The kitchen dealers I saw this week want a microwave drawer to build in under a worktop, so that the cook lowers a dish in from above. They would take 20,000 a year. We need a factory cost of about 320 dollars.

It opens and shuts at the touch of a key, without a handle, and by hand in a power cut. Opening takes 6 s at most, and a caught hand feels no more than 70 N. Reckon on ten openings a day for ten years.

It takes a dish 300 mm square and 150 mm tall, lifted straight out, and 8 kg spread over the bottom. They want 30 litres and 850 W of microwave output from a 120 V, 60 Hz, 15 A outlet.

The cabinet opening is 562 wide, 395.3 high and 596.9 mm deep, with solid wood round it. The face is 762 x 403 mm, to line up with 30-inch ovens, and stands at most 40 mm off the cabinet. The cabinet is closed, so hot air must leave at the front.

The outlet is in the rear wall's top left corner, within 110 mm of the side and 60 mm of the top. Plug and cord stand 60 mm off the wall. The fitter plugs in first, so he needs 1 m of cord; it must stand a 150 N pull. Two people lift the unit in: 40 kg at most.

Steam, grease and wet cloths are daily. 21 CFR 1030.10 and UL 923 apply: a new oven leaks at most 1 mW/cm2 at 5 cm. Heating must stop within 5 mm of opening.

We are a mid-sized appliance maker with moulding, assembly, press, welding, turning, punching and paint shops. Outside suppliers do castings, glass, extrusions, electronics, springs, motors, gears and bearings.

**Design reasoning**

**A 300 mm dish in a 562 mm opening**

The dish sets the plan. I give it a flat tray well of 340 x 363 mm, a bin round the tray and a cavity round the bin: 424 wide, 420 deep and 190 high, which is 33.8 litres. Only the door and the bin move. If the whole oven moved, most of its 36 kg and the mains wiring would travel with it.

The dish must come straight up past the fixed fascia, which is 29 mm thick. With 381 mm of travel the front of the tray well stands 359 mm out, so 330 mm of it is clear of the fascia. Three-member ball slides 450 mm long give that travel.

A turntable is the usual way to even out the heating, but a 300 mm square dish sweeps a circle of 300 x 1.414 = 424 mm and the bin is 382 mm wide inside. So the dish stays still and a metal blade turns in a feed box on the roof. The magnetron could stand beside the cavity. It is 80 mm wide, though, and the room there is about 60 mm, which the slides need, so it goes behind the cavity, under a rearward extension of the roof, and feeds forward through a waveguide.

The slides stay outside the cavity, away from field and grease. Two slides under the floor would free width, but they would hold a 322 mm tall door by its bottom edge and let the top lean off its seal. I put one slide on each side, 8 mm below the middle of the mouth, and a third underneath for the drive.

For strength I take 90 N of food and allow 30 N for bin and tray, and ignore the help of the bin's rear rollers. The load acts 206 mm behind the necks of the side arms: 120 x 0.206 = 24.7 N·m, or 12.4 N·m each. The neck is 37 x 1.5 mm, with a section modulus of 342 mm3, so it sees 36 MPa. Each screw in the arm's head takes about 90 N, 53 mm outside the neck: 4.8 N·m, or about 70 MPa in the head's angle section. Both are low for mild sheet, which yields at 140 MPa or more.

**Sealing a front that moves**

Spring fingers would collect grease and wear over 36,500 openings. I use a choke, which needs no contact. A quarter wave at 2,450 MHz is 30.6 mm. A straight groove that deep, with frame, carrier, glass, gap, mounting flange and badge, stands 41.6 mm off the cabinet, against 40 allowed. So I fold the groove: slotted steel strips round the door frame turn back into it. The frame is drawn from one piece of 1.2 mm steel, and its flat face lies 0.3 mm off the front plate. The moulded cover over the choke touches the plate and is the stop. The arms' holes leave 0.75 mm of float all round, and their screws are tightened last, with the drawer on its slides.

Each side has a latch. A head on the arm lifts a sprung hook, which drops onto a 35 degree slope. Steps on the head's other flank work two switches. Both interlocks and the door switch release after about 2 mm of opening. The monitor closes about 4 mm later and blows the fuse if the line still reaches the transformer.

**Push, pull and a power cut**

A lead screw or worm would lock the drawer when the power fails. I choose a spur gear motor that can be turned backward, with a 21-tooth nylon pinion of module 2 on an acetal rack. At 45 rpm the drawer moves 2π x 21 x 45 / 60 = 99 mm/s, or 3.9 s for the stroke. The motor's 1.5 N·m at 0.6 A would push with 71 N. The driver must hold it to 0.5 A, for a push of about 60 N. By hand, the two hooks need roughly 20 N together, plus the drag of gears and slides. A pushed motor generates, so the power board needs a suppressor on its 24 V rail.

**Air and mains in a closed cabinet**

Air enters under the door through 18 slots in the front plate, about 4,100 mm2 in all, and through more slots at the rear left. A fan blows it through the magnetron's fins. Part then sweeps steam from the cavity; the rest takes a flue over the roof. All of it leaves through six vents of 46 x 16 mm and turns down under the fascia. I estimate 12 L/s. With 1,670 - 950 = 720 W to remove, that is about 50 K of warming, still to be measured.

The body's upper rear left corner is cut away for the plug. The cord passes a gland there and is 1.2 m long. An inverter would be lighter than the 4.3 kg iron transformer, but it costs more and the mass limit doesn't ask for it. Motor and door switch get plugs that fit no other header of the power board.

**What 20,000 a year allows**

That volume pays for dies. Most sheet parts are 0.8 to 1.5 mm steel from progressive dies; the bin, door frame, waveguide and side panels are pressed. The cost aim keeps stainless sheet to the two 0.6 mm skins that people see. The case is galvanised coil without paint, stiffened by embossing. The cavity, front plate and exhaust ducts are spot welded and then electrocoated, as powder doesn't reach into ducts. This asks for flat lap flanges, mostly 14 mm wide.

Carriers, covers, rollers, rack and latches are moulded, with draft and even walls. The door carrier is ABS; the fascia carrier is PC-ABS, since warm exhaust passes it. Hooks and pinion are nylon against acetal, so that like plastics don't rub. Glass, slides, motors, fan, switches, magnetron and high-voltage parts are bought.

Assembly starts with the welded cavity. Stirrer motor, sensors, magnetron, fan and ducts go on, then blade, feed cover and slides. The finished drawer is screwed to the slides from the open sides and underneath. Rack, latches and motor follow, and the mesh is set in the motor's slots. The base comes up with transformer, capacitor and power board on it. Fascia, rear cover, cord recess, top, side panels and mounting flanges close the body.

**Against the brief**

- Opening: met. The body is 558 mm wide over the flange screws' heads, 374 high and 558 deep, against 562, 395.3 and 596.9.
- Face: met, 762 x 403.2 mm. It stands 33 mm off the cabinet at the badge.
- Dish: met only with the dish in the front of the well. The well is 340 x 363 mm, 330 mm is clear for lifting, and 168 mm is free under the mouth's top edge. A centred 300 mm dish ends about 1 mm under the fascia, so the cook must first slide it forward. The tray's rear rim must come 38 mm forward, and a stop in the bin must keep the tray from sliding back: the well is then 363 - 38 = 325 mm long and ends 5 mm clear of the fascia.
- Volume: met, 33.8 litres against 30.
- Food load of 8 kg: the arms hold on paper; slides and whole drawer to be tested.
- Opening time: 3.9 s at rated speed. The slow approach to each end adds to it; to be tested.
- Push of 70 N: about 60 N by current, but the drawer's momentum adds to it; a safe speed is to be worked out and tested.
- Key and hand opening: provided, by touch pads and by pulling the door's sides; grip and force are to be tested.
- Ten years' duty: to be tested.
- Supply: not shown. 1,670 / 120 = 13.9 A leaves out the power factor; below 0.93 the current passes 15 A, so transformer and capacitor must be matched to stay above that, and the current is to be tested. The magnetron is rated at 950 W; the output in food is to be tested.
- Heating stops within 5 mm: met on paper, about 2 mm.
- Leakage: missed on paper with the drawer 2 mm open; shut, and the rest of both standards, to be tested.
- Hot air: all outlets are at the front; temperatures to be tested.
- Steam, grease and wet cloths: not shown; leaks at keys and vents, and rust at cut edges, are to be tested.
- Plug room and cord: met. The recess reaches 125 mm from the opening's side, 69 from its top and 145 off its rear wall, against 110, 60 and 60; the cord is 1.2 m, against 1. The 150 N pull is to be tested.
- Mass: met, 35.8 kg against 40.
- Cost: not costed; it must be priced against the 320 dollars before release. Galvanised panels, the iron transformer and three identical slides, angles and arms serve it.

I accept neither the leak nor the bare edges, and other weak spots stay open. The choke is weakest just as the interlocks open: I estimate 45 dB shut but 19 dB at 2 mm, so leakage must be measured there too. 950 W less 19 dB is 12 W; spread evenly over 3,400 cm2, 5 cm round the door's edge, that is 3.5 mW/cm2, against 1. The interlocks must release sooner, at a gap still to be worked out, which leaves the latches less play. A plastic cover sets the seal gap; its creep and spread in thickness must be worked into the leakage. The open-position switch trips less than 1 mm before the slides' own stops, so the motor must creep into that end. Warping of the long door carrier is unproven and must be worked out before its mould is ordered, and hidden sheet edges are not hemmed. Edges that fitters grip or a cook can reach must be coined smooth in their dies.

The model that follows doesn't yet have the shorter tray well with its stop, the earlier cut-off, the smooth edges or the suppressor. I can't release it until all four are in and the open sums are done.

design.py (build123d, millimetres) builds the pieces and their assembly, and ends with product, the parts list, where each made piece names the folder of its shop programs. Its other words: bodies: what moves as one, the first standing still; joins: how the copies of a body hold; joints: a tree, each at 0 in the pose drawn; stops: copies that meet at the end of a range; couples: gears, screws, belts and cables; followers: pushed along until they touch; springs: their two ends; cables: drawn only; order: each copy with the way it comes from, and how far; show: about six seconds of the product at work; stands: false if it is held, hung or bolted down; mounted: what a wall, door or bench holds; carries: the load of its use; yearly: how many are made in a year; spec: the ratings, loads, sizes and flows of such a product. Part 1 of 3:

FILE: design.py
"""Built-in 30-inch microwave drawer.

Pieces of the body share one datum, the floor under the middle of the front plate. Door and fascia
pieces have x across, y up and z forward of the front plate. Pieces of a guide (angle, slide, arm,
latch, rack) have x across the guide, y along it and z outward from the inside of the cavity wall.
"""
import math

from build123d import *


# Face
FACE_W, FACE_H, DOOR_T, DOOR_H, FASCIA_Z = 762, 403.2, 29, 322.5, 330
PANE_W, PANE_H, PANE_R, PANE_Z = 669, 167, 9, 163
WINDOW_W, WINDOW_H, WINDOW_Z = 342, 109, 171.5
KEYS_W, KEYS_H, KEYS_R, KEYS_Z = 489, 60.5, 4, 367.5
DISPLAY_W, DISPLAY_H = 59, 24.5
BADGE_W, BADGE_H, BADGE_T, BADGE_Z = 78, 26, 2, 37.5
VENT_W, VENT_XS, VENT_D = 46, (-152, -95, -38, 38, 95, 152), 23
VENT_ZS = (323, 339)  # the vents run on up behind the fascia
TRIM_X, TRIM_Z = 302, 18

# Body
BODY_W, BODY_D, BODY_H, BODY_Z = 549.3, 555.6, 370.7, 2
RECESS_W, RECESS_D, RECESS_H, RECESS_R, RECESS_LIP = 119.1, 101.6, 44.5, 15, 9
OUTER_FIELD = (64, 471, 27, 332, 95)  # front, rear, bottom, top, cut corner
INNER_FIELD = (128, 408, 71.5, 277.5, 45)
EMBOSS, EMBOSS_SLOPE, BEAD_W, BEAD_YS, BEAD_ZS = 2.2, 48, 16, (502, 526), (24, 310)
CORNER_BEAD = (432, 304, 352, 490)  # upright leg's y, level leg's z, top, rear end
DIMPLE_D, DIMPLE_YS, LOW_SCREW_YS, LOW_SCREW_Z = 11, (296, 359), (177, 412), 12.5

# Gauges and walls
SHEET, PLATE, SKIN, SKIN_R, ARM_T, FRAME_T, FILM_T = 0.8, 1, 0.6, 1, 1.5, 1.2, 0.2
WALL, RIB, LINER_T, GLASS_T, BOARD_T, DRAFT = 2.5, 2, 2, 3, 1.6, 1
STIFFENER, STIFFENER_XS, STIFFENER_Y = (190, 10, 2), (-190, -110, 110, 190), 260  # length, width and depth of the beads in top cover and base
WING_X, WING_ZS, CABINET_POINTS = 374, (30, 350), ((368, 80), (368, 300))  # mounting flanges, and their holes for the installer's screws
LAP, PILOT, CLEAR = 14, 2.7, 4.2  # flange width; holes for the 3.5 mm tapping screws

# Cavity and what it carries
CAVITY_W, CAVITY_D, CAVITY_H, FLOOR_Z, BASE_Z = 424, 420, 190, 80, 22
FEED_D, FEED_Y, GUIDE_W, GUIDE_H, WAVEGUIDE_FLANGE, MAGNETRON_Y = 150, 210, 82, 36, 65, 486
FEED_HOLE, VENT_HOLE, SHELF_X, SHELF_Y, FAN_X, FAN_Z, FAN_SIZE, FAN_T, FAN_FLANGE = 140, 4, -192, 552, 109, 222, 80, 38, 4
COVER_R, COVER_D, COVER_T, BARB_W, BARB_Z = FEED_HOLE / 2 - 0.2, 6, 1.5, 6, SHEET + 0.3
LINTEL, STAND_H, STIRRER_AXLE = 8, 10, (6, 4.4)  # the mouth ends below the waveguide cover; the axle has two flats
EXHAUST_W, EXHAUST_D, EXHAUST_Z, DUCT_X, DUCT_MOUTH, DUCT_Z = 384, 75, 342, -174, -40.5, 190
FLUE_X, FLUE_W, FLUE_Y, FLUE_Z = -141, 66, 520, 322  # the duct that takes the magnetron's air forward over the roof
CAPACITOR_W, CAPACITOR_H, CAPACITOR_L, CAPACITOR_TABS = 53, 33, 80, (16.5, 24)
STOP_D, STOP_H = 8, 3  # the dimple in the base that stops the capacitor's terminal end
POWER_W, POWER_D, STANDOFF_H, KEY_BOARD_W, KEY_BOARD_H = 150, 105, 10, 400, 48

# Door and drawer
SEAL_GAP, LAND, CHOKE, FRAME_BACK, TOOTH, TOOTH_GAP = 0.3, 13, 28, 16.2, 16, 4
CHOKE_LIP, CHOKE_RETURN, LIP_Z = 9.5, 6.7, 3.4  # these tune the choke to 2450 MHz
SCREEN_W, SCREEN_H, SCREEN_T, SCREEN_HOLE, SCREEN_PITCH, SCREEN_COUNT = WINDOW_W + 24, WINDOW_H + 24, 0.8, 2, (3.2, 2.8), (108, 40)
INTAKE_XS, INTAKE_W, INTAKE_ZS = (60, 115, 170, 225, 280), 46, (27, 35, 43)  # on each side; the inner three go on through the front plate
BIN_W, BIN_D, BIN_Z, BIN_TOP, BIN_R, BIN_SILL, BIN_RIM = 384, 407, 85, 160, 15, 22, 6
TRAY_W, TRAY_D = BIN_W - 32, BIN_D - 32  # a finger passes beside it
ROLLER_D, ROLLER_W, ROLLER_Y, ROLLER_GAP, PIN_D = 24, 7, 387, 1, 6
PIN_HEAD, PIN_TAIL, FRAME_OUTLINE = (9, 2), 4, (556, 14, 313)

# Guides, drive and latch
STROKE, SLIDE_Z, SLIDE_Y, SLIDE_L, SLIDE_T, ANGLE_W, ANGLE_H, ARM_W = 381, 163, 4, 450, 12.7, 44, 29.3, 43
ARM_HEAD, ARM_SCREW_X, ARM_FLOAT = 170, 72, 0.75
SLIDE_FIX_YS, ARM_FIX_YS, PEG_YS = (30, 220, 400), (50, 240, 430), (394, 446)
MODULE, TEETH, BACKLASH, GEAR_W, RACK_X, RACK_Y, PINION_Y, MOTOR_Z = 2, 21, 0.3, 8, 24, (36, 449), 55, 59
MESH_PLAY, SHAFT_D, SHAFT_L, HUB_L = 0.2, 8, 31, 21.5  # the mesh is set with a feeler, in the motor's slots
MOTOR_TAPS, CAN_Y, CAN_D, MOTOR_BOSS = ((-12, -29), (12, -29), (-12, 56), (12, 56)), 38, 24.4, 16
NOSE_Y, HEAD_HALF, CREST, NOTCH_Y, SLOPE, LATCH_T = 519, 9, 5, 496, 35, 6
CAM_STEP, INTERLOCK_Y, SIGNAL_Y, DWELL, MONITOR_LAG = 3, 496, 508, 0.3, 4  # the rollers stand at these y, a dwell short of their ramps
PIVOT, POST_D, HOOK_R, HOOK_REST, HOOK_LIFT = (22, 464), 7, 2, 2, 8
SPRING_Y, SPRING_D, SPRING_WIRE, SPRING_FITTED, SPRING_FREE = 490, 9, 0.8, 20, 28
SWITCH_L, SWITCH_H, SWITCH_T, BLADES = 27.8, 15.9, 10.3, {"NC": 4.5, "NO": 10.5, "COM": 18.5}
LEVER_PIVOT, LEVER_ROLLER, LEVER_R, LEVER_FREE, LEVER_SPARE = (19, -1.2), (4.8, -4.6), 2.4, 8, 3  # pressed, the roller is 0.8 past tripping and 0.8 from bottoming
SWITCH_HOLES = ((2.8, 13.1), (25, 2.8))  # the 22.2 x 10.3 pattern of miniature switches

# Sizes that follow
SIDE, TOP, WALL_X, ROOF_Z = BODY_W / 2, BODY_Z + BODY_H, CAVITY_W / 2, FLOOR_Z + CAVITY_H
INSIDE, LID_Z, REAR_Y, SHELL_Y = SIDE - SHEET, TOP - 2 * SHEET, BODY_D - 2 * SHEET, CAVITY_D + LAP
RECESS_X, RECESS_Y, RECESS_Z = RECESS_W - SIDE, BODY_D - RECESS_D, TOP - RECESS_H
MOUTH_Z, ROOF_TOP, BEND = FLOOR_Z + CAVITY_H / 2, ROOF_Z + SHEET, 2 * SHEET
DECK, CHOKE_D = DOOR_T - GLASS_T, FRAME_BACK + FRAME_T
DECK_BACK, SLIDE_END, ARM_Z = DECK - WALL, SLIDE_Y + SLIDE_L, ANGLE_H + SLIDE_T
ARM_TOP, LEVER_OUT, SLOPE_RUN = ARM_Z + ARM_T, LEVER_R - LEVER_ROLLER[1], 1 / math.tan(math.radians(SLOPE))
LATCH_Z, PITCH_R = ARM_TOP + LATCH_T / 2, MODULE * TEETH / 2
SEAT_Z, PINION_X = LATCH_Z - SWITCH_T / 2, -RACK_X - PITCH_R - MESH_PLAY
ADD, CUT = Mode.ADD, Mode.SUBTRACT
X, Y, Z = Vector(1, 0, 0), Vector(0, 1, 0), Vector(0, 0, 1)


def facing(way, *points):
    """Places at the points, with z along the way."""
    return [Plane(p, z_dir=way).location for p in points]


def sides(x, *points):
    """Places on both sides of the body, facing outward."""
    return [place for s in (-1, 1) for place in facing(s * X, *[(s * x, y, z) for y, z in points])]


def pairs(*points):
    return [(s * x, *rest) for x, *rest in points for s in (-1, 1)]


def on(frames, places):
    return [frame * place for frame in frames for place in places]


# Where the units sit
FRONT = Rot(90, 0, 0)
GUIDES = [Pos(-WALL_X, 0, SLIDE_Z) * Rot(0, -90, 0), Pos(WALL_X, 0, SLIDE_Z) * Rot(0, 90, 0), Pos(0, 0, FLOOR_Z) * Rot(0, 180, 0)]
LATCHES = GUIDES[:2]
# At each latch an interlock rides on the first step of the flank, and the door switch (left) or monitor (right) on the second
SWITCH_SEATS = [Pos(-HEAD_HALF - LEVER_OUT, INTERLOCK_Y + LEVER_ROLLER[0], LATCH_Z) * Rot(0, 0, 90) * Rot(0, 180, 0),
                Pos(CAM_STEP - HEAD_HALF - LEVER_OUT, SIGNAL_Y - LEVER_ROLLER[0], LATCH_Z) * Rot(0, 0, 90)]
END_SWITCH = Pos(23.5, RACK_Y[1] - 3 - STROKE - LEVER_OUT, BASE_Z + SWITCH_T / 2) * Rot(180, 0, 0)
SWITCHES = on(LATCHES, SWITCH_SEATS) + [END_SWITCH]
LEVERS = on(SWITCHES, [Pos(*LEVER_PIVOT)])
ROLLERS = sides(BIN_W / 2, (ROLLER_Y, FLOOR_Z + 0.15 + ROLLER_D / 2)) + facing(Z, *pairs((WALL_X - ROLLER_GAP - ROLLER_D / 2, ROLLER_Y, BIN_TOP)))
MOTOR, MAGNETRON = Pos(PINION_X, PINION_Y, MOTOR_Z), Pos(0, MAGNETRON_Y, ROOF_Z)
STIRRER_STAND, STIRRER = Pos(0, FEED_Y, ROOF_TOP + GUIDE_H + SHEET), Pos(0, FEED_Y, ROOF_TOP + 14)
STIRRER_MOTOR = STIRRER_STAND * Pos(0, 0, STAND_H)
FAN = Pos(FAN_X - FAN_T, MAGNETRON_Y, FAN_Z) * Rot(0, 90, 0)
THERMOSTAT, SENSOR, LAMP = [Pos(x, 42, EXHAUST_Z + SHEET) for x in (45, 150, 100)]
THERMOSTATS = [THERMOSTAT, Pos(0, MAGNETRON_Y + 49.5, ROOF_TOP)]  # over the cavity's outlet and on the magnetron's shelf
TRANSFORMER, CAPACITOR, DIODE, EARTH = Pos(108, 492, BASE_Z), Pos(222, 477, BASE_Z), Pos(166, 536, BASE_Z), Pos(-245, 480, BASE_Z)
CAPACITOR_STOP = CAPACITOR * Pos(0, CAPACITOR_L / 2 + STOP_D / 2 + STOP_H - 0.5)
POWER_BOARD, KEY_BOARD = Pos(-135, 494, BASE_Z - PLATE + STANDOFF_H), FRONT * Pos(0, KEYS_Z, DECK_BACK) * Rot(0, 180, 0)
GLAND, BUSHING = facing(Y, (-180, RECESS_Y, 354.5))[0], facing(Y, (-215, PLATE, 354))[0]
PLUG = Pos(-60, 585, 9) * Rot(0, 90, 0)
CORD_LOOP = ((-135, 35), (-150, 80), (-95, 125), (150, 135), (220, 200), (150, 265), (-110, 280), (-170, 315))  # 1.2 m, to plug in before the body goes into the cabinet
POWER_HOLES = [(x, y) for x in (-69, 0, 69) for y in (-47, 47)]
TERMINALS = {"line": (-56, -19), "fused": (-52, 34), "live": (-26, -0.5), "heat": (-26, 16.5), "aux": (-26, 34), "neutral": (-60, -34), "heat return": (-49, -34),
             "aux return": (-38, -34), "door": (18, 37), "end": (31, 37), "humidity": (44, 37), "encoder": (53, 37), "motor": (63, -34), "link": (67, 8)}
XH_PITCH, PH_PITCH = 2.5, 2  # JST plugs: the motor has a PH, the door switch the outer ways of a three-way XH
KEY_XS, KEY_YS, KEY_LINK, BUZZER = range(50, 171, 20), (-11.5, 11.5), (187, 0), (35, 14)
KEY_PINS = pairs((KEY_BOARD_W / 2 - 6, 0))
EARS = {"stirrer": 31, "thermostat": 13, "sensor": 15, "lamp": 19}

# Screws, each at the face under its head
LOW_SCREWS = sides(SIDE, *[(y, LOW_SCREW_Z) for y in LOW_SCREW_YS])
NOTCH_SCREW = facing(-X, (-SIDE, 505, RECESS_Z - 5.5))
EDGE_SCREWS = sides(SIDE + ARM_T, (10, WING_ZS[0] + 30), (10, WING_ZS[1] - 30))
CORNER_SCREWS = facing(Y, *pairs((SIDE - 11, BODY_D, 50), (SIDE - 11, BODY_D, 280)))
EAVE_SCREWS = facing(Z, *pairs((SIDE - 11, 70, TOP), (SIDE - 11, 400, TOP)))
LID_FRONT_SCREWS = facing(Z, *pairs((120, 10, LID_Z + SHEET)))
LID_REAR_SCREWS = facing(Z, *pairs((120, REAR_Y - 7, LID_Z + SHEET)))
RECESS_TOP_SCREW = facing(Z, (-225, RECESS_Y - 8, LID_Z + SHEET))
RECESS_REAR_SCREW = facing(Y, (-215, REAR_Y + SHEET, RECESS_Z - 8))
PLINTH_SCREWS = facing(Y, *pairs((160, REAR_Y + SHEET, LOW_SCREW_Z)))
FOOT_SCREWS = facing(-Z, *pairs((WALL_X + 8, 40, BASE_Z - PLATE), (WALL_X + 8, 400, BASE_Z - PLATE)))
DUCT_SCREWS = facing(Z, (DUCT_X - 8.5, 470, ROOF_TOP + SHEET), (DUCT_MOUTH - 8, SHELF_Y - 10, ROOF_TOP))
SHROUD_SCREWS = facing(Z, *[(85, MAGNETRON_Y + y, ROOF_TOP) for y in (-47.5, 47.5)])
BRACKET_SCREWS = facing(-X, *[(-ANGLE_W / 2 - ARM_T, PINION_Y + y, MOTOR_Z + 9) for y in (-42, 69)])
STRAP_SCREWS = on([CAPACITOR], facing(Z, *pairs((CAPACITOR_W / 2 + 8, 0, SHEET))))
DIODE_SCREW = [DIODE * Pos(0, 0, SHEET)]
EAR_SCREWS = {name: on(units, facing(Z, *pairs((EARS[name], 0, SHEET)))) for name, units in zip(EARS, ([STIRRER_MOTOR], THERMOSTATS, [SENSOR], [LAMP]))}
FASCIA_POINTS, DOOR_POINTS = pairs((258, 341), (258, 359)), pairs((266, 36), (266, 294), (355, 36), (355, 294))
FASCIA_SCREWS = facing(Y, *[(x, PLATE, z) for x, z in FASCIA_POINTS])
DOOR_SCREWS = facing(-Z, *[(x, z, FRAME_BACK - 1.6) for x, z in DOOR_POINTS])
TRIM_SCREWS = facing(-Y, *pairs((TRIM_X, FASCIA_Z, TRIM_Z)))
ARM_SCREWS = facing(Y, *pairs((ARM_SCREW_X, ARM_T + 1 - FRAME_BACK, ARM_Z + 12)))
ARM_NUTS = facing(-Y, *pairs((ARM_SCREW_X, -CHOKE_D, ARM_Z + 12)))
SLIDE_SCREWS = [Pos(0, y, ANGLE_H + 1.2) for y in SLIDE_FIX_YS]
LATCH_SCREWS = [Pos(-13.5, 463, SEAT_Z + 0.8), Pos(0, 538, SEAT_Z + 0.8)]
HOOK_SCREW = [Pos(*PIVOT, ARM_TOP + LATCH_T + 0.3 + 0.8)]
SWITCH_PEGS, SWITCH_SCREWS = [[Pos((seat * Pos(*hole)).position + SWITCH_T / 2 * Z) for seat in SWITCH_SEATS] for hole in SWITCH_HOLES]
END_SCREWS = [END_SWITCH * Pos(x, y, SWITCH_T / 2 + PLATE) for x, y in SWITCH_HOLES]
SHAFT_END = MOTOR * Rot(180, 0, 0) * Pos(0, 0, SHAFT_L)
MOTOR_SCREWS = on([MOTOR], facing(-Z, *[(x, y, -ARM_T) for x, y in MOTOR_TAPS]))
MAGNETRON_TAPS = pairs((57, -17.5), (57, 17.5))
MAGNETRON_SCREWS = [MAGNETRON * Pos(x, y, BEND) for x, y in MAGNETRON_TAPS]
FAN_SCREWS = on([FAN], facing(Z, *pairs((35.75, -35.75, FAN_T + SHEET), (35.75, 35.75, FAN_T + SHEET))))
FAN_NUTS = on(FAN_SCREWS, [Pos(0, 0, -SHEET - FAN_FLANGE) * Rot(180, 0, 0)])
TRANSFORMER_SCREWS = on([TRANSFORMER], facing(Z, *pairs((58, -26, 2), (58, 26, 2))))
BOARD_SCREWS = [POWER_BOARD * Pos(x, y, BOARD_T) for x, y in POWER_HOLES]


def rounded(*corners):
    """A face through (x, y) corners; a third number rounds that corner."""
    turning = sum(a[0] * b[1] - a[1] * b[0] for a, b in zip(corners, corners[1:] + corners[:1]))
    face = Face(Wire.make_polygon([c[:2] for c in corners][::1 if turning > 0 else -1]))
    for x, y, r in (c for c in corners if len(c) == 3):
        face = face.fillet_2d(r, [face.vertices().sort_by_distance((x, y, 0))[0]])
    return face


def fold(axis, start, end, *path, t=SHEET, r=None, both=False):
    """Adds folded sheet, from start to end along the axis. The path is one face; the metal lies to its left."""
    points = [Vector(p[:2]) for p in path]
    lefts = [Z.cross(b - a).normalized() for a, b in zip(points, points[1:])]
    near, far = [], []
    for p, given, m, n in zip(points, path, lefts[:1] + lefts, lefts + lefts[-1:]):
        q, turn, inner = p + (m + n) * t / (1 + m.dot(n)), m.cross(n).Z, given[2] if len(given) == 3 else r or t
        near.append((p.X, p.Y, inner + t * (turn > 0)) if turn else (p.X, p.Y))
        far.append((q.X, q.Y, inner + t * (turn < 0)) if turn else (q.X, q.Y))
    plane = {"X": Plane.YZ.offset(start), "Y": Plane.XZ.offset(-end), "Z": Plane.XY.offset(start)}[axis]
    strip = Solid.extrude(plane * rounded(*near, *far[::-1]), plane.z_dir * (end - start))
    add([strip, strip.mirror(Plane.YZ)] if both else strip)


def block(x0, x1, y0, y1, z0, z1, mode=ADD):
    with Locations(((x0 + x1) / 2, (y0 + y1) / 2, (z0 + z1) / 2)):
        Box(abs(x1 - x0), abs(y1 - y0), abs(z1 - z0), mode=mode)


def rod(d, z0, z1, points=((0, 0),), mode=ADD):
    with Locations(*[(x, y, (z0 + z1) / 2) for x, y in points]):
        Cylinder(d / 2, abs(z1 - z0), mode=mode)


def boss(d, z0, z1, points, mode=ADD):
    """Drafted pillars, d across at z0 and narrowing toward z1."""
    with Locations(*facing((z1 - z0) * Z, *[(x, y, z0) for x, y in points])):
        Cone(d / 2, d / 2 - abs(z1 - z0) * math.tan(math.radians(DRAFT)), abs(z1 - z0), align=(Align.CENTER, Align.CENTER, Align.MIN), mode=mode)


def holes(d, places, depth=4):
    with Locations(*places):
        Cylinder(d / 2, 2 * depth, mode=CUT)


def windows(w, h, r, places, depth=4):
    """Cuts openings with round corners."""
    cutter = Solid.extrude(rounded((-w / 2, -h / 2, r), (w / 2, -h / 2, r), (w / 2, h / 2, r), (-w / 2, h / 2, r)), 2 * depth * Z)
    add([place * Pos(0, 0, -depth) * cutter for place in places], mode=CUT)


def perforate(plane, columns, rows):
    """Cuts a field of holes that air and light pass, but microwaves don't."""
    with Locations(plane), GridLocations(6, 6, columns, rows):
        Cylinder(VENT_HOLE / 2, 4, mode=CUT)


def stiffen(z, t):
    """Sinks beads into level sheet whose underside lies at z."""
    length, width, depth = STIFFENER
    for level, mode in ((z, ADD), (z + t, CUT)):
        face = rounded(*[(a * (width / 2 + depth), b * (length / 2 + depth), 4 + depth) for a, b in ((-1, -1), (1, -1), (1, 1), (-1, 1))])
        extrude([Pos(x, STIFFENER_Y, level) * Rot(180, 0, 0) * face for x in STIFFENER_XS], amount=depth, taper=45, mode=mode)


def drawn(outline, depth, radius, grow, t=SHEET):
    """What lies under a drawn pan's inside (grow = 0) or outside (grow = its gauge)."""
    with BuildPart() as form:
        with BuildSketch():
            add(outline)
            if grow:
                offset(amount=grow)
        extrude(amount=depth + grow)
        fillet(form.faces().sort_by(Axis.Z)[-1].edges(), radius + grow)
        size = outline.bounding_box()
        block(size.min.X - 80, size.max.X + 80, size.min.Y - 80, size.max.Y + 80, -20, grow)
        fillet(form.faces().filter_by(Plane.XY).sort_by(Axis.Z)[1].inner_wires()[0].edges(), radius + t - grow)
    return form.part


# ---------------------------------------------------------------- outer case
def field(front, rear, bottom, top, cut):
    return rounded((front, bottom, 10), (rear, bottom, 10), (rear, top - cut, 12), (rear - cut, top, 12), (front, top, 10))


def side_form(inset, notched):
    """What lies behind a side panel's outside (inset = 0) or inside; x runs rearward and y up."""
    with BuildPart() as form:
        block(-20, BODY_D - inset, -20, TOP - inset, -30, -inset)
        face = form.faces().sort_by(Axis.Z)[-1]
        fillet([face.edges().sort_by(Axis.X)[-1], face.edges().sort_by(Axis.Y)[-1]], 2 + SHEET - inset)
        with BuildSketch(Plane.XY.offset(-inset)) as hollows:
            add(field(*OUTER_FIELD))
            with Locations(*[(y, sum(BEAD_ZS) / 2) for y in BEAD_YS]):
                SlotOverall(BEAD_ZS[1] - BEAD_ZS[0], BEAD_W, rotation=90)
            if notched:
                y, z, top, rear = CORNER_BEAD
                add(rounded((y - 6, top, 4), (y - 6, z - 6, 16), (rear, z - 6, 4), (rear, z + 6, 4), (y + 6, z + 6, 4), (y + 6, top, 4)))
        extrude(amount=-EMBOSS, taper=EMBOSS_SLOPE, mode=CUT)
        with BuildSketch(Plane.XY.offset(-inset - EMBOSS)):
            add(field(*INNER_FIELD))
        extrude(amount=EMBOSS, taper=EMBOSS_SLOPE)
        with BuildSketch(Plane.XY.offset(-inset)):
            with Locations(*[(y, SLIDE_Z) for y in DIMPLE_YS]):
                Circle(DIMPLE_D / 2)
        extrude(amount=-EMBOSS, taper=EMBOSS_SLOPE, mode=CUT)
    return form.part

def side_panel(notched, place, hand):
    with BuildPart() as panel:
        add(side_form(0, notched))
        add(side_form(SHEET, notched), mode=CUT)
        with BuildSketch():
            y, z, ear = RECESS_Y - RECESS_LIP, RECESS_Z - RECESS_LIP, NOTCH_SCREW[0].position.Y
            notch = [(BODY_D + 1, z), (ear + 4, z), (ear + 4, z + 7.5, 3), (ear - 4, z + 7.5, 3), (ear - 4, z), (y + 25, z), (y, z + 20), (y, TOP + 1)]
            relief = [(BODY_D + 1, TOP - 5), (BODY_D - 5, TOP - 5, 2), (BODY_D - 5, TOP + 1)]
            add(rounded((0.5, BODY_Z), (BODY_D + 1, BODY_Z), *(notch if notched else relief), (0.5, TOP + 1)))
        extrude(amount=-18, mode=Mode.INTERSECT)
        if hand < 0:
            mirror(about=Plane.XY, mode=Mode.REPLACE)
        holes(CLEAR, on([place.inverse()], LOW_SCREWS + EDGE_SCREWS + CORNER_SCREWS + EAVE_SCREWS + NOTCH_SCREW), 3)
    return panel.part


LEFT_PANEL, RIGHT_PANEL = [Plane((s * SIDE, 0, 0), x_dir=Y, z_dir=X).location for s in (-1, 1)]


def make_left_panel():
    return side_panel(True, LEFT_PANEL, -1)


def make_right_panel():
    """The left panel's mirror image without the notch"""
    return side_panel(False, RIGHT_PANEL, 1)


def make_top_cover(beads=True):
    """Its down flange is the inner wall of the cord recess"""
    with BuildPart() as cover:
        edge, x, y = SIDE - 3, RECESS_X + BEND, RECESS_Y - BEND
        with BuildSketch(Plane.XY.offset(LID_Z)):
            add(rounded((-edge, 0), (edge, 0), (edge, REAR_Y), (x, REAR_Y), (x, RECESS_Y + 1), (x + 2, RECESS_Y + 1), (x + 2, y), (-edge, y)))
        extrude(amount=SHEET)
        fold("Y", RECESS_Y + 1, REAR_Y - 2, (x + 10, LID_Z + SHEET), (RECESS_X, LID_Z + SHEET), (RECESS_X, RECESS_Z - 4))
        holes(CLEAR, LID_FRONT_SCREWS + LID_REAR_SCREWS + RECESS_TOP_SCREW)
        holes(PILOT, EAVE_SCREWS)
        if beads:
            stiffen(LID_Z, SHEET)
    return cover.part


def make_rear_cover():
    """A second intake, far from the high-voltage parts; no air leaves here"""
    with BuildPart() as cover:
        edge = SIDE - 3
        block(-edge, edge, REAR_Y, REAR_Y + SHEET, BODY_Z, RECESS_Z)
        block(RECESS_X, edge, REAR_Y, REAR_Y + SHEET, BODY_Z, LID_Z - BEND)
        fold("X", RECESS_X + 6, SIDE - 20, (REAR_Y + SHEET, RECESS_Z), (REAR_Y + SHEET, LID_Z), (REAR_Y - LAP, LID_Z))
        windows(4, 50, 1.5, [FRONT * Pos(-x, 115, -REAR_Y) for x in range(70, 191, 12)])
        holes(CLEAR, PLINTH_SCREWS + RECESS_REAR_SCREW)
        holes(PILOT, CORNER_SCREWS + LID_REAR_SCREWS)
    return cover.part


def make_cord_recess():
    with BuildPart() as recess:
        x0, x1 = -INSIDE + BEND, RECESS_X - 0.3
        fold("X", x0, x1, (REAR_Y, RECESS_Z - LAP), (REAR_Y, RECESS_Z), (RECESS_Y, RECESS_Z, RECESS_R), (RECESS_Y, LID_Z), (RECESS_Y - LAP, LID_Z))
        fold("Y", RECESS_Y + RECESS_R + 1, REAR_Y - 3, (x1, RECESS_Z), (-INSIDE, RECESS_Z), (-INSIDE, RECESS_Z - 16))
        fold("Z", RECESS_Z + RECESS_R + 1, LID_Z - 2, (x1, RECESS_Y), (-INSIDE, RECESS_Y), (-INSIDE, RECESS_Y - 16))
        holes(16.2, [GLAND])  # for an M16 cable gland
        holes(PILOT, NOTCH_SCREW + RECESS_TOP_SCREW + RECESS_REAR_SCREW, 3)
    return recess.part


def make_base(beads=True):
    """A plinth on two skids, so that the screws under it stay above the cabinet's shelf"""
    with BuildPart() as base:
        fold("Y", 4, REAR_Y - 3, (INSIDE - LAP, BODY_Z), (INSIDE, BODY_Z), (INSIDE, BASE_Z), (-INSIDE, BASE_Z), (-INSIDE, BODY_Z), (LAP - INSIDE, BODY_Z), t=PLATE)
        fold("X", LAP + 2 - INSIDE, INSIDE - LAP - 2, (REAR_Y, BODY_Z + 2), (REAR_Y, BASE_Z), (PLATE, BASE_Z), (PLATE, BODY_Z + 2), t=PLATE)
        block(2 * PLATE - INSIDE, INSIDE - 2 * PLATE, 3 * PLATE, REAR_Y - 2 * PLATE, BASE_Z - PLATE, BASE_Z)
        holes(PILOT, LOW_SCREWS + PLINTH_SCREWS + STRAP_SCREWS + DIODE_SCREW, 3)
        holes(CLEAR, FOOT_SCREWS + [EARTH])
        holes(3.3, TRANSFORMER_SCREWS)
        windows(3.2, 7, 1.2, END_SCREWS)  # slots, to set the end switch from below
        holes(4.2, BOARD_SCREWS, 12)  # for M3 clinch standoffs
        hatch = Pos(PINION_X, PINION_Y + 20, BASE_Z)  # hangs on its corners, which are cut to reach the motor
        windows(2.5, 112, 1, [hatch * Pos(x, 0) for x in (-45, 45)])
        windows(82, 2.5, 1, [hatch * Pos(0, y) for y in (-60, 60)])
        if beads:
            stiffen(BASE_Z - PLATE, PLATE)
            for z, mode in ((0, ADD), (-PLATE, CUT)):
                with Locations(CAPACITOR_STOP * Pos(0, 0, z + STOP_H / 2)):
                    Cone(STOP_D / 2 + STOP_H, STOP_D / 2, STOP_H, mode=mode)
    return base.part


def make_mounting_flange():
    """Lies behind the door's wing, and is screwed to the cabinet's face with the drawer open"""
    with BuildPart() as flange:
        fold("Z", *WING_ZS, (SIDE, 20), (SIDE, 0.5), (WING_X, 0.5), t=ARM_T)
        holes(CLEAR, EDGE_SCREWS)
        holes(4.5, facing(Y, *[(x, 0, z) for x, z in CABINET_POINTS]))
    return flange.part


# ---------------------------------------------------------------- cavity
def make_front_plate():
    with BuildPart() as plate:
        edge = INSIDE - 2 * PLATE
        fold("X", -edge + 16, edge - 16, (LAP + 4, LID_Z), (0, LID_Z), (0, BODY_Z), t=PLATE)
        fold("Z", BASE_Z + 2, LID_Z - 4, (-INSIDE, LAP + 4), (-INSIDE, 0), (INSIDE, 0), (INSIDE, LAP + 4), t=PLATE)
        block(-edge, edge, 0, PLATE, BODY_Z, LID_Z - 2 * PLATE)
        windows(CAVITY_W, CAVITY_H - LINTEL, 4, [FRONT * Pos(0, MOUTH_Z - LINTEL / 2)])
        windows(ARM_W + 5, 19, 2, [g * Pos(0, 0, ARM_Z - 2) * FRONT for g in LATCHES])
        windows(58, 24, 2, [GUIDES[2] * Pos(0, 0, ARM_Z + 1) * FRONT])
        windows(VENT_W, VENT_ZS[1] - VENT_ZS[0], 2, [FRONT * Pos(x, sum(VENT_ZS) / 2) for x in VENT_XS])
        windows(INTAKE_W, 5, 2, [FRONT * Pos(s * x, z) for s in (-1, 1) for x in INTAKE_XS[:3] for z in INTAKE_ZS])
        holes(16, [BUSHING])
        holes(CLEAR, FASCIA_SCREWS)
        holes(PILOT, EDGE_SCREWS + LID_FRONT_SCREWS)
    return plate.part


def make_cavity_shell():
    """Roof and side walls, which run on down as legs; the roof runs on rearward as the magnetron's shelf."""
    with BuildPart() as shell:
        foot, y = WALL_X + LAP + 1, PLATE + BEND
        fold("Y", y, SHELL_Y, (-foot, BASE_Z), (-WALL_X, BASE_Z), (-WALL_X, ROOF_Z), (WALL_X, ROOF_Z), (WALL_X, BASE_Z), (foot, BASE_Z))
        fold("X", -WALL_X + 3, WALL_X - 3, (PLATE, ROOF_Z + LAP), (PLATE, ROOF_Z), (20, ROOF_Z))
        fold("Z", BASE_Z + 4, ROOF_Z - 3, (WALL_X, 20), (WALL_X, PLATE), (WALL_X + LAP, PLATE), both=True)
        block(SHELF_X, FAN_X - SHEET, CAVITY_D, SHELF_Y, ROOF_Z, ROOF_TOP)
        fold("Y", MAGNETRON_Y - 46, MAGNETRON_Y + 46, (0, ROOF_Z), (FAN_X, ROOF_Z), (FAN_X, FAN_Z - 46))
        rod(FEED_HOLE, ROOF_Z, ROOF_TOP, [(0, FEED_Y)], CUT)
        for x in (-85, 85):
            perforate(Pos(x, 42, ROOF_Z), 16, 7)
        holes(31, [MAGNETRON])
        windows(FLUE_W - 4, FLUE_Y - SHELL_Y - 8, 4, [Pos(FLUE_X, (FLUE_Y + SHELL_Y) / 2 + 2, ROOF_Z)])
        holes(FAN_SIZE - 4, [FAN * Pos(0, 0, FAN_T)])
        holes(4.5, MAGNETRON_SCREWS + FAN_SCREWS, 2)
        holes(CLEAR, DUCT_SCREWS + SHROUD_SCREWS)
        holes(PILOT, FOOT_SCREWS + EAR_SCREWS["thermostat"])
    return shell.part


def make_cavity_floor():
    """Floor and back wall; its flanges are spot welded inside the shell."""
    with BuildPart() as floor:
        fold("X", -WALL_X + BEND, WALL_X - BEND, (SHELL_Y, ROOF_Z), (CAVITY_D, ROOF_Z), (CAVITY_D, FLOOR_Z), (PLATE, FLOOR_Z), (PLATE, FLOOR_Z - LAP))
        fold("Y", 4, CAVITY_D - 3, (WALL_X, FLOOR_Z - LAP), (WALL_X, FLOOR_Z), (-WALL_X, FLOOR_Z), (-WALL_X, FLOOR_Z - LAP))
        fold("Z", FLOOR_Z + 3, ROOF_Z - 3, (-WALL_X, SHELL_Y), (-WALL_X, CAVITY_D), (WALL_X, CAVITY_D), (WALL_X, SHELL_Y))
        perforate(FRONT * Pos(-96, 230, -CAVITY_D), 17, 11)
    return floor.part


def make_fixing_angle():
    """Carries a slide and, at the sides, a latch; underneath it carries the drive."""
    with BuildPart() as angle:
        x, z = ANGLE_W / 2 - PLATE, ANGLE_H - PLATE
        fold("Y", SLIDE_Y, BODY_D - 6, (-x - LAP, SHEET), (-x, SHEET), (-x, z), (x, z), (x, SHEET), (x + LAP, SHEET), t=PLATE)
        holes(PILOT, SLIDE_SCREWS + LATCH_SCREWS, 14)
        holes(PILOT, on([GUIDES[2].inverse()], BRACKET_SCREWS))
    return angle.part


def waveguide_form(grow):
    """The round feed box and the guide, whose end lies a sixth of a wavelength behind the antenna."""
    with BuildSketch() as plan:
        end = MAGNETRON_Y + 20 - FEED_Y
        Circle(FEED_D / 2)
        Rectangle(GUIDE_W, end, align=(Align.CENTER, Align.MIN))
        fillet(plan.vertices().group_by(Axis.Y)[-1], 16)
        fillet([v for v in plan.vertices() if 0 < v.Y < FEED_D], 60)
    return drawn(plan.face(), GUIDE_H, 5, grow)


WAVEGUIDE = Pos(0, FEED_Y, ROOF_TOP)


def make_waveguide():
    with BuildPart() as guide:
        add(waveguide_form(SHEET))
        add(waveguide_form(0), mode=CUT)
        with BuildSketch():
            r, x, end = FEED_D / 2 + 18, WAVEGUIDE_FLANGE, MAGNETRON_Y + 38 - FEED_Y
            add(rounded((-r, -r, r - 1), (r, -r, r - 1), (r, 50, 60), (x, 120, 60), (x, end, 20), (-x, end, 20), (-x, 120, 60), (-r, 50, 60)))
        extrude(amount=2 * GUIDE_H, mode=Mode.INTERSECT)
        holes(8, [Pos(0, 0, GUIDE_H)])
        holes(4.5, on([WAVEGUIDE.inverse()], MAGNETRON_SCREWS))
    return guide.part


def make_stirrer_stand():
    """Lifts the stirrer's motor, so that the points of its screws stay outside the feed box."""
    with BuildPart() as stand:
        x, z = EARS["stirrer"] + 10, STAND_H - SHEET
        fold("Y", -LAP, LAP, (-x - LAP, 0), (-x, 0), (-x, z), (x, z), (x, 0), (x + LAP, 0))
        holes(9, [Pos(0, 0, z)])
        holes(PILOT, on([STIRRER_STAND.inverse()], EAR_SCREWS["stirrer"]))
    return stand.part


def barb_windows():
    """The openings through which the mould reaches the backs of the cover's barbs."""
    with BuildPart() as openings:
        with BuildSketch(Plane.XY.offset(-BARB_Z)), PolarLocations(COVER_R + 1, 4):
            Rectangle(2, BARB_W)
        extrude(amount=COVER_D + 4, taper=-DRAFT)
    return openings.part


def make_waveguide_cover():
    """A shallow pan, from whose floor a spigot and four snap arms rise through the opening in the roof."""
    r, d = COVER_R, COVER_D
    with BuildPart() as arms:
        with BuildSketch(Plane.XY.offset(d)), PolarLocations(r, 4):
            Rectangle(3, BARB_W)
        extrude(amount=-d - 5, taper=DRAFT)
        with BuildSketch(Plane.XZ):
            add(rounded((0, d), (r, d), (r, -BARB_Z), (r + 0.8, -BARB_Z), (r + 0.8, -BARB_Z - 0.5), (r - 0.3, -5), (0, -5)))
        revolve(axis=Axis.Z, mode=Mode.INTERSECT)
    with BuildPart() as spigot:
        boss(2 * r + 0.2, d, -3, [(0, 0)])
        boss(2 * r - 2.4, -3, d, [(0, 0)], CUT)
        with BuildSketch(Plane.XY.offset(d)), PolarLocations(r, 4):
            Rectangle(12, BARB_W + 6)
        extrude(amount=-d - 3, taper=-DRAFT, mode=CUT)
    with BuildPart() as cover:
        boss(2 * r + 12, 0, d + COVER_T, [(0, 0)])
        boss(2 * r + 9, 0, d, [(0, 0)], CUT)
        add([arms.part, spigot.part])
        add(barb_windows(), mode=CUT)
    return cover.part


def shaft_flat(d, across):
    """The section of a shaft with one flat."""
    with BuildSketch() as section:
        Circle(d / 2)
        with Locations((across, 0)):
            Rectangle(d, d, mode=CUT)
    return section.face()


def two_flats(d, across):
    with BuildSketch() as section:
        Circle(d / 2)
        Rectangle(d + 1, across, mode=Mode.INTERSECT)
    return section.face()


def make_stirrer():
    with BuildPart() as blade:
        fold("Y", -22, 22, (-54, 14), (-38, 0), (30, 0), (50, -9), r=2)
        with BuildSketch():
            add(two_flats(*[size + 0.1 for size in STIRRER_AXLE]))
            with Locations((-20, 0), (18, 0)):
                SlotOverall(28, 8, rotation=90)
        extrude(amount=SHEET, mode=CUT)
    return blade.part


def hood(width, front, rear, top, clear):
    """Adds a duct on the roof, with lapped rear corners and a flanged mouth; the side flanges start at clear above the roof."""
    x, lap = width / 2, rear - SHEET - 0.1
    fold("Y", front + BEND, lap - SHEET, (-x - LAP, ROOF_TOP), (-x, ROOF_TOP), (-x, top), (x, top), (x, ROOF_TOP), (x + LAP, ROOF_TOP))
    fold("X", 2 - x, x - 2, (front, top + 12), (front, top), (rear, top), (rear, ROOF_TOP + BEND))
    fold("Z", ROOF_TOP + clear, top - 3, (x, front + 20), (x, front), (x + 11, front), both=True)
    fold("Z", ROOF_TOP + 3, top - 3, (x - 10, lap), (x, lap), (x, lap - 20), both=True)


def make_exhaust_duct():
    """Is welded to roof and front plate. It leads steam past thermostat and sensor to the vents, takes in the flue, and holds the lamp."""
    with BuildPart() as duct:
        x, foot = EXHAUST_W / 2 - 2, FLUE_X + FLUE_W / 2 + LAP + 2
        hood(EXHAUST_W, PLATE, EXHAUST_D, EXHAUST_Z, LAP)
        fold("X", foot, x, (EXHAUST_D, FLUE_Z), (EXHAUST_D, ROOF_TOP), (EXHAUST_D + LAP, ROOF_TOP))
        block(-x, foot - 2, EXHAUST_D, EXHAUST_D + SHEET, ROOF_TOP + 0.2, FLUE_Z)
        windows(FLUE_W, 2 * (FLUE_Z - ROOF_TOP), 2, [FRONT * Pos(FLUE_X, ROOF_TOP, -EXHAUST_D)])
        holes(25, [LAMP])
        holes(17, [SENSOR])
        holes(PILOT, EAR_SCREWS["thermostat"] + EAR_SCREWS["sensor"] + EAR_SCREWS["lamp"])
    return duct.part


def make_flue():
    """Takes the magnetron's air from the window in the shelf to the exhaust duct."""
    with BuildPart() as flue:
        hood(FLUE_W, EXHAUST_D + SHEET, FLUE_Y, FLUE_Z, 3)
        fold("X", 2 - FLUE_W / 2, FLUE_W / 2 - 2, (FLUE_Y, FLUE_Z - 10), (FLUE_Y, ROOF_TOP), (FLUE_Y + LAP, ROOF_TOP))
        holes(CLEAR, on([Pos(-FLUE_X, 0)], DUCT_SCREWS))
    return flue.part


def make_air_duct():
    """A box under the shelf, which shares the air that leaves the magnetron between the cavity's back wall and the flue."""
    with BuildPart() as duct:
        z, x, mouth, front, rear = ROOF_Z - SHEET, DUCT_X - SHEET, DUCT_MOUTH, CAVITY_D + SHEET + 0.3, SHELF_Y - BEND
        fold("Y", front, rear, (x, z - SHEET), (x, DUCT_Z), (mouth, DUCT_Z), (mouth, z - 2.5))
        fold("Y", SHELL_Y + 2, rear, (x - LAP, z), (x, z), (x, FAN_Z))
        fold("Y", rear - 16, rear, (mouth, FAN_Z), (mouth, ROOF_Z), (mouth - LAP, ROOF_Z))
        fold("X", x + 2.5, mouth - 2.5, (rear - 10, DUCT_Z), (SHELF_Y, DUCT_Z), (SHELF_Y, FAN_Z))
        block(x, mouth, SHELF_Y - SHEET, SHELF_Y, DUCT_Z + 3, ROOF_Z - 0.3)
        block(mouth - 2, mouth + 2, MAGNETRON_Y - 46, MAGNETRON_Y + 46, ROOF_Z - 54, z, CUT)
        holes(PILOT, DUCT_SCREWS)
    return duct.part


def make_fan_shroud():
    """Boxes in the room between fan and magnetron, so that the air goes through the fins."""
    with BuildPart() as shroud:
        x, z, top = 41, FAN_Z - FAN_SIZE / 2 - 1.5, ROOF_Z - SHEET
        front, rear = MAGNETRON_Y - FAN_SIZE / 2 - 2, MAGNETRON_Y + FAN_SIZE / 2 + 2
        fold("X", x + BEND, FAN_X - 2, (front - 9.5, top), (front, top), (front, z), (rear, z), (rear, top), (rear + 9.5, top))
        fold("Y", front + 3, rear - 3, (x, ROOF_Z - 54), (x, z), (x + 10, z))
        windows(14, 20, 2, [Pos(FAN_X - FAN_T + 20, MAGNETRON_Y, z)])  # for the fan's terminals
        holes(PILOT, SHROUD_SCREWS)
    return shroud.part


def make_capacitor_strap():
    """Its tongue hooks over the can's plain end; the end with the high-voltage tabs stays free."""
    with BuildPart() as strap:
        x, y, r = CAPACITOR_W / 2, CAPACITOR_L / 2, CAPACITOR_H / 2
        fold("X", -6, 6, (-y, CAPACITOR_H - 8), (-y, CAPACITOR_H), (0, CAPACITOR_H))
        fold("Y", -8, 8, (-x - 15, 0), (-x, 0), (-x, CAPACITOR_H, r), (x, CAPACITOR_H, r), (x, 0), (x + 15, 0))
        holes(CLEAR, on([CAPACITOR.inverse()], STRAP_SCREWS))
    return strap.part

# ---------------------------------------------------------------- door and fascia
def skin(bottom, top):
    """A stainless tray with closed corners."""
    x, root, corner = FACE_W / 2, SKIN + SKIN_R, SKIN + 0.2
    with BuildPart() as tray:
        fold("Y", bottom + root, top - root, (x, SEAL_GAP), (x, DOOR_T), (-x, DOOR_T), (-x, SEAL_GAP), t=SKIN, r=SKIN_R)
        fold("X", root - x, x - root, (top, SEAL_GAP), (top, DOOR_T), (bottom, DOOR_T), (bottom, SEAL_GAP), t=SKIN, r=SKIN_R)
        for s, y in ((-1, bottom), (1, top)):
            block(s * x, s * (x - SKIN), bottom + corner, top - corner, SEAL_GAP, DOOR_T - root)
            block(corner - x, x - corner, y, y - s * SKIN, SEAL_GAP, DOOR_T - root)
    return tray.part


def make_door_skin():
    with BuildPart() as door:
        add(skin(0, DOOR_H))
        windows(PANE_W, PANE_H, PANE_R, [Pos(0, PANE_Z, DOOR_T)])
        windows(INTAKE_W, 9, 2, [Pos(s * x, 0, 9.5) * FRONT for s in (-1, 1) for x in INTAKE_XS])  # air intake
    return door.part


def make_fascia_skin():
    with BuildPart() as fascia:
        add(skin(FASCIA_Z, FACE_H))
        windows(KEYS_W, KEYS_H, KEYS_R, [Pos(0, KEYS_Z, DOOR_T)])
        windows(VENT_W, 2 * VENT_D, 2, [Pos(x, FASCIA_Z) * FRONT for x in VENT_XS])
        holes(3.3, TRIM_SCREWS)
    return fascia.part


def carrier_body(bottom, top, rim):
    with BuildPart() as body:
        with BuildSketch(Plane.XY.offset(rim)), Locations((0, (bottom + top) / 2)):
            RectangleRounded(FACE_W - 4, top - bottom - 2, 3)
        extrude(amount=DOOR_T - SKIN - rim, taper=DRAFT)
    return body.part


def carrier(bottom, top, rim):
    """A deck that the glass is bonded to, inside a wall that the skin lies on; its ends have room to grow when warm."""
    with BuildPart() as tray:
        add(carrier_body(bottom, top, rim))
        with BuildSketch(Plane.XY.offset(rim)), Locations((0, (bottom + top) / 2)):
            RectangleRounded(FACE_W - 4 - 2 * WALL, top - bottom - 2 - 2 * WALL, 1.5)
        extrude(amount=DECK_BACK - rim, taper=DRAFT, mode=CUT)
        windows(FACE_W - 9, top - bottom - 7, 1.5, [Pos(0, (bottom + top) / 2, DECK + 4)])
    return tray.part


def make_door_carrier():
    """Black, so that it makes the pane's border."""
    with BuildPart() as door:
        add(carrier(0, DOOR_H, LINER_T))
        with BuildSketch(Plane.XY.offset(DECK)):
            with Locations((0, DOOR_H / 2)):
                with GridLocations(70, 0, 11, 1):
                    Rectangle(RIB, DOOR_H - 5)
            with Locations((0, PANE_Z)):
                RectangleRounded(PANE_W + 2 * RIB + 1, PANE_H + 2 * RIB + 1, PANE_R + RIB)
                RectangleRounded(PANE_W + 1, PANE_H + 1, PANE_R, mode=CUT)
        extrude(amount=GLASS_T - SKIN)
        with BuildSketch(Plane.XY.offset(DECK_BACK)), Locations((0, WINDOW_Z)):
            RectangleRounded(WINDOW_W + 5.2, WINDOW_H + 5.2, 4)
        extrude(amount=SEAL_GAP + FRAME_T + SCREEN_T + 0.3 - DECK_BACK, taper=DRAFT / 2)
        with BuildSketch(Plane.XY.offset(DECK)), Locations((0, WINDOW_Z)):
            RectangleRounded(WINDOW_W, WINDOW_H, 1.5)
        extrude(amount=-DECK, taper=-DRAFT, mode=CUT)
        boss(7.5, DECK_BACK, CHOKE_D, DOOR_POINTS[:4])
        boss(7.5, DECK_BACK, FRAME_BACK, DOOR_POINTS[4:])
        rod(2.8, 0, DECK, DOOR_POINTS, CUT)
        with BuildSketch(Plane.XZ):
            for s in (-1, 1):
                a, b = s * (INTAKE_XS[0] - 26), s * (INTAKE_XS[-1] + 26)
                add(rounded((a, 0), (b, 0), (b - 2 * s, 15), (a + 2 * s, 15)))
        extrude(amount=-6, mode=CUT)
    return door.part


def make_fascia_carrier():
    """Black, so that it makes the key panel's ground. A closed scoop over each vent turns the air down and out."""
    with BuildPart() as fascia:
        add(carrier(FASCIA_Z, FACE_H, SHEET))
        for x, in pairs((KEYS_W / 2 + 2,), (290,), (335,)):
            block(x - RIB / 2, x + RIB / 2, FASCIA_Z + 2.5, FACE_H - 2.5, DECK, DOOR_T - SKIN)
        for wall, bottom, taper, mode in ((1.6, FASCIA_Z + 2.5, -DRAFT / 2, ADD), (0, FASCIA_Z - 2, DRAFT / 2, CUT)):
            with BuildSketch(Plane.XY.offset(SHEET)), Locations(*[(x, bottom) for x in VENT_XS]):
                Rectangle(VENT_W + 2 * wall, VENT_ZS[1] + wall - bottom, align=(Align.CENTER, Align.MIN))
            extrude(amount=DECK_BACK - SHEET, taper=taper, mode=mode)
        windows(DISPLAY_W, DISPLAY_H, 1, [Pos(0, KEYS_Z, DECK)])
        boss(7.6, DECK_BACK, SHEET, FASCIA_POINTS)
        boss(2.95, SHEET, 12, FASCIA_POINTS, CUT)
        boss(4.2, DECK, 12, FASCIA_POINTS, CUT)
        rod(3, DECK_BACK - 3, DECK_BACK, [(x, KEYS_Z + y) for x, y in KEY_PINS])
        with Locations(*on(TRIM_SCREWS, [Pos(0, 0, -SKIN - 1)])):
            Cylinder(3.5, 2)
        holes(3.3, TRIM_SCREWS, 5)
    return fascia.part


def make_fascia_back():
    """Closes the fascia behind and lets the buzzer be heard; its tabs take the trim screws, which earth the skin"""
    with BuildPart() as back:
        with BuildSketch(), Locations((0, (FASCIA_Z + FACE_H) / 2)):
            Rectangle(FACE_W - 2, FACE_H - FASCIA_Z - 2)
        extrude(amount=SHEET)
        y = FASCIA_Z + 3.9
        for x in (-TRIM_X, TRIM_X):
            block(x - 7, x + 7, FASCIA_Z, y + 3, 0, SHEET, CUT)
            fold("X", x - 5, x + 5, (y, TRIM_Z + 4.5), (y, 0), (y + 8, 0))
        holes(2.2, TRIM_SCREWS, 6)
        windows(VENT_W, 2 * (VENT_ZS[1] - FASCIA_Z), 2, [Pos(x, FASCIA_Z) for x in VENT_XS])
        windows(2.5, 12, 1, [Pos(x - BUZZER[0], KEYS_Z + BUZZER[1] + 1) for x in (-5, 0, 5)])
        holes(CLEAR, on([FRONT.inverse()], FASCIA_SCREWS))
        holes(16, [FRONT.inverse() * BUSHING])
    return back.part


def make_badge():
    with BuildPart() as badge:
        with BuildSketch():
            RectangleRounded(BADGE_W, BADGE_H, 2)
        extrude(amount=BADGE_T)
    return badge.part


def frame_form(grow):
    with BuildSketch() as plan:
        RectangleRounded(CAVITY_W + 2 * (LAND - FRAME_T), CAVITY_H + 2 * (LAND - FRAME_T), 14)
    return drawn(plan.face(), FRAME_BACK - SEAL_GAP, 3, grow, FRAME_T)


DOOR_FRAME = FRONT * Pos(0, MOUTH_Z, CHOKE_D) * Rot(0, 180, 0)


def make_door_frame():
    """Its raised middle is the sealing face, 0.3 off the front plate; its wall and flange are two sides of the choke"""
    with BuildPart() as frame:
        add(frame_form(FRAME_T))
        add(frame_form(0), mode=CUT)
        w, bottom, top = FRAME_OUTLINE
        with BuildSketch(), Locations((0, (bottom + top) / 2 - MOUTH_Z)):
            RectangleRounded(w, top - bottom, 12)
        extrude(amount=2 * CHOKE_D, mode=Mode.INTERSECT)
        windows(WINDOW_W + 2, WINDOW_H + 2, 3, [Pos(0, WINDOW_Z - MOUTH_Z, FRAME_BACK)])
        holes(CLEAR, on([DOOR_FRAME.inverse() * FRONT], DOOR_SCREWS[:4]))
        holes(5.4, on([DOOR_FRAME.inverse()], on(GUIDES, ARM_NUTS)))  # for M4 clinch nuts
    return frame.part


def comb(teeth):
    """The slotted outer wall of the choke; its teeth turn back into the groove, which folds a quarter wave into the door"""
    with BuildPart() as strip:
        half = (teeth * (TOOTH + TOOTH_GAP) - TOOTH_GAP) / 2
        fold("X", -half, half, (CHOKE + 12, FRAME_BACK), (CHOKE, FRAME_BACK), (CHOKE, LIP_Z), (CHOKE - CHOKE_LIP, LIP_Z), (CHOKE - CHOKE_LIP, LIP_Z + CHOKE_RETURN))
        with Locations((0, CHOKE - 5, 5.5)), GridLocations(TOOTH + TOOTH_GAP, 0, teeth - 1, 1):
            Box(TOOTH_GAP, 14, 11, mode=CUT)
    return strip.part


def make_long_comb():
    return comb(24)


def make_short_comb():
    return comb(11)


def screen_holes():
    (across, up), (columns, rows) = SCREEN_PITCH, SCREEN_COUNT
    return [((i + j % 2 / 2 - (columns - 0.5) / 2) * across, (j - (rows - 1) / 2) * up) for j in range(rows) for i in range(columns)]


def make_screen():
    with BuildPart() as screen:
        with BuildSketch(mode=Mode.PRIVATE) as outline:
            Rectangle(SCREEN_W, SCREEN_H)
        extrude(Face(outline.wire(), [Wire.make_circle(SCREEN_HOLE / 2, Plane((x, y, 0))) for x, y in screen_holes()]), amount=SCREEN_T, clean=False)
    return screen.part


def make_window_film():
    """Keeps steam out of the door"""
    with BuildPart() as film:
        with BuildSketch():
            RectangleRounded(WINDOW_W + 18, WINDOW_H + 18, 5)
        extrude(amount=FILM_T)
    return film.part


def wells(w, z0, z1):
    """Drafted oval pillars round the door's screws."""
    with BuildPart() as pillars:
        with BuildSketch(Plane.XY.offset(z0)), Locations(*DOOR_POINTS):
            SlotOverall(w + 4, w)
        extrude(amount=z1 - z0, taper=DRAFT)
    return pillars.part


def make_choke_cover():
    """Covers the choke and the whole back of the door, and is the stop of the shut drawer"""
    with BuildPart() as cover:
        with BuildSketch(), Locations((0, DOOR_H / 2)):
            RectangleRounded(FACE_W - 4, DOOR_H - 3, 3)
        extrude(amount=LINER_T)
        w, h = CAVITY_W + 2 * CHOKE + 3, CAVITY_H + 2 * CHOKE + 3
        with BuildSketch(Plane.XY.offset(LINER_T)), Locations((0, MOUTH_Z)):
            RectangleRounded(w + 3.2, h + 3.2, 3.6)
        extrude(amount=8, taper=DRAFT)
        with BuildSketch(Plane.XY.offset(LINER_T)), Locations((0, MOUTH_Z)):
            RectangleRounded(w, h, 2)
        extrude(amount=8, taper=-DRAFT, mode=CUT)
        add(wells(13, LINER_T, FRAME_BACK))
        add(wells(9.4, 0, FRAME_BACK - 1.6), mode=CUT)
        windows(8.4, 4.4, 2, DOOR_SCREWS)  # slots, as it shrinks and grows more than the steel
        holes(10, on([FRONT.inverse()], on(LATCHES, ARM_SCREWS)), FRAME_BACK)  # the arms' screws are tightened last, with the drawer on its slides
        rod(10, 0, LINER_T, pairs(*CABINET_POINTS), CUT)  # room for the heads of the cabinet screws
        windows(CAVITY_W + 2 * LAND + 2, CAVITY_H + 2 * LAND + 2, 16, [Pos(0, MOUTH_Z)], LINER_T)
        windows(ARM_W + 3, 13, 1, [FRONT.inverse() * g * Pos(0, 0, ARM_Z - 3.5) * FRONT for g in GUIDES], LINER_T)
        windows(INTAKE_W, 25, 2, [Pos(s * x, INTAKE_ZS[1] - 2) for s in (-1, 1) for x in INTAKE_XS[:3]], LINER_T)
    return cover.part


def make_key_board():
    """Touch pads on its underside lie against the fascia's deck"""
    with BuildPart() as board:
        with BuildSketch():
            Rectangle(KEY_BOARD_W, KEY_BOARD_H)
        extrude(amount=BOARD_T)
        rod(3.2, 0, BOARD_T, KEY_PINS, CUT)
    return board.part


def make_power_board():
    """Fuse, filter, 24 V supply, relays and motor driver"""
    with BuildPart() as board:
        with BuildSketch():
            Rectangle(POWER_W, POWER_D)
        extrude(amount=BOARD_T)
        rod(3.2, 0, BOARD_T, POWER_HOLES, CUT)
    return board.part


# ---------------------------------------------------------------- drawer, drive and latch
def bin_form(grow):
    with BuildSketch() as plan:
        RectangleRounded(BIN_W - 2 * SHEET, BIN_D - 2 * SHEET, BIN_R)
    return drawn(plan.face(), BIN_TOP - BIN_Z - SHEET, 3, grow)


BIN = Pos(0, BIN_D / 2 - SEAL_GAP, BIN_TOP) * Rot(0, 180, 0)
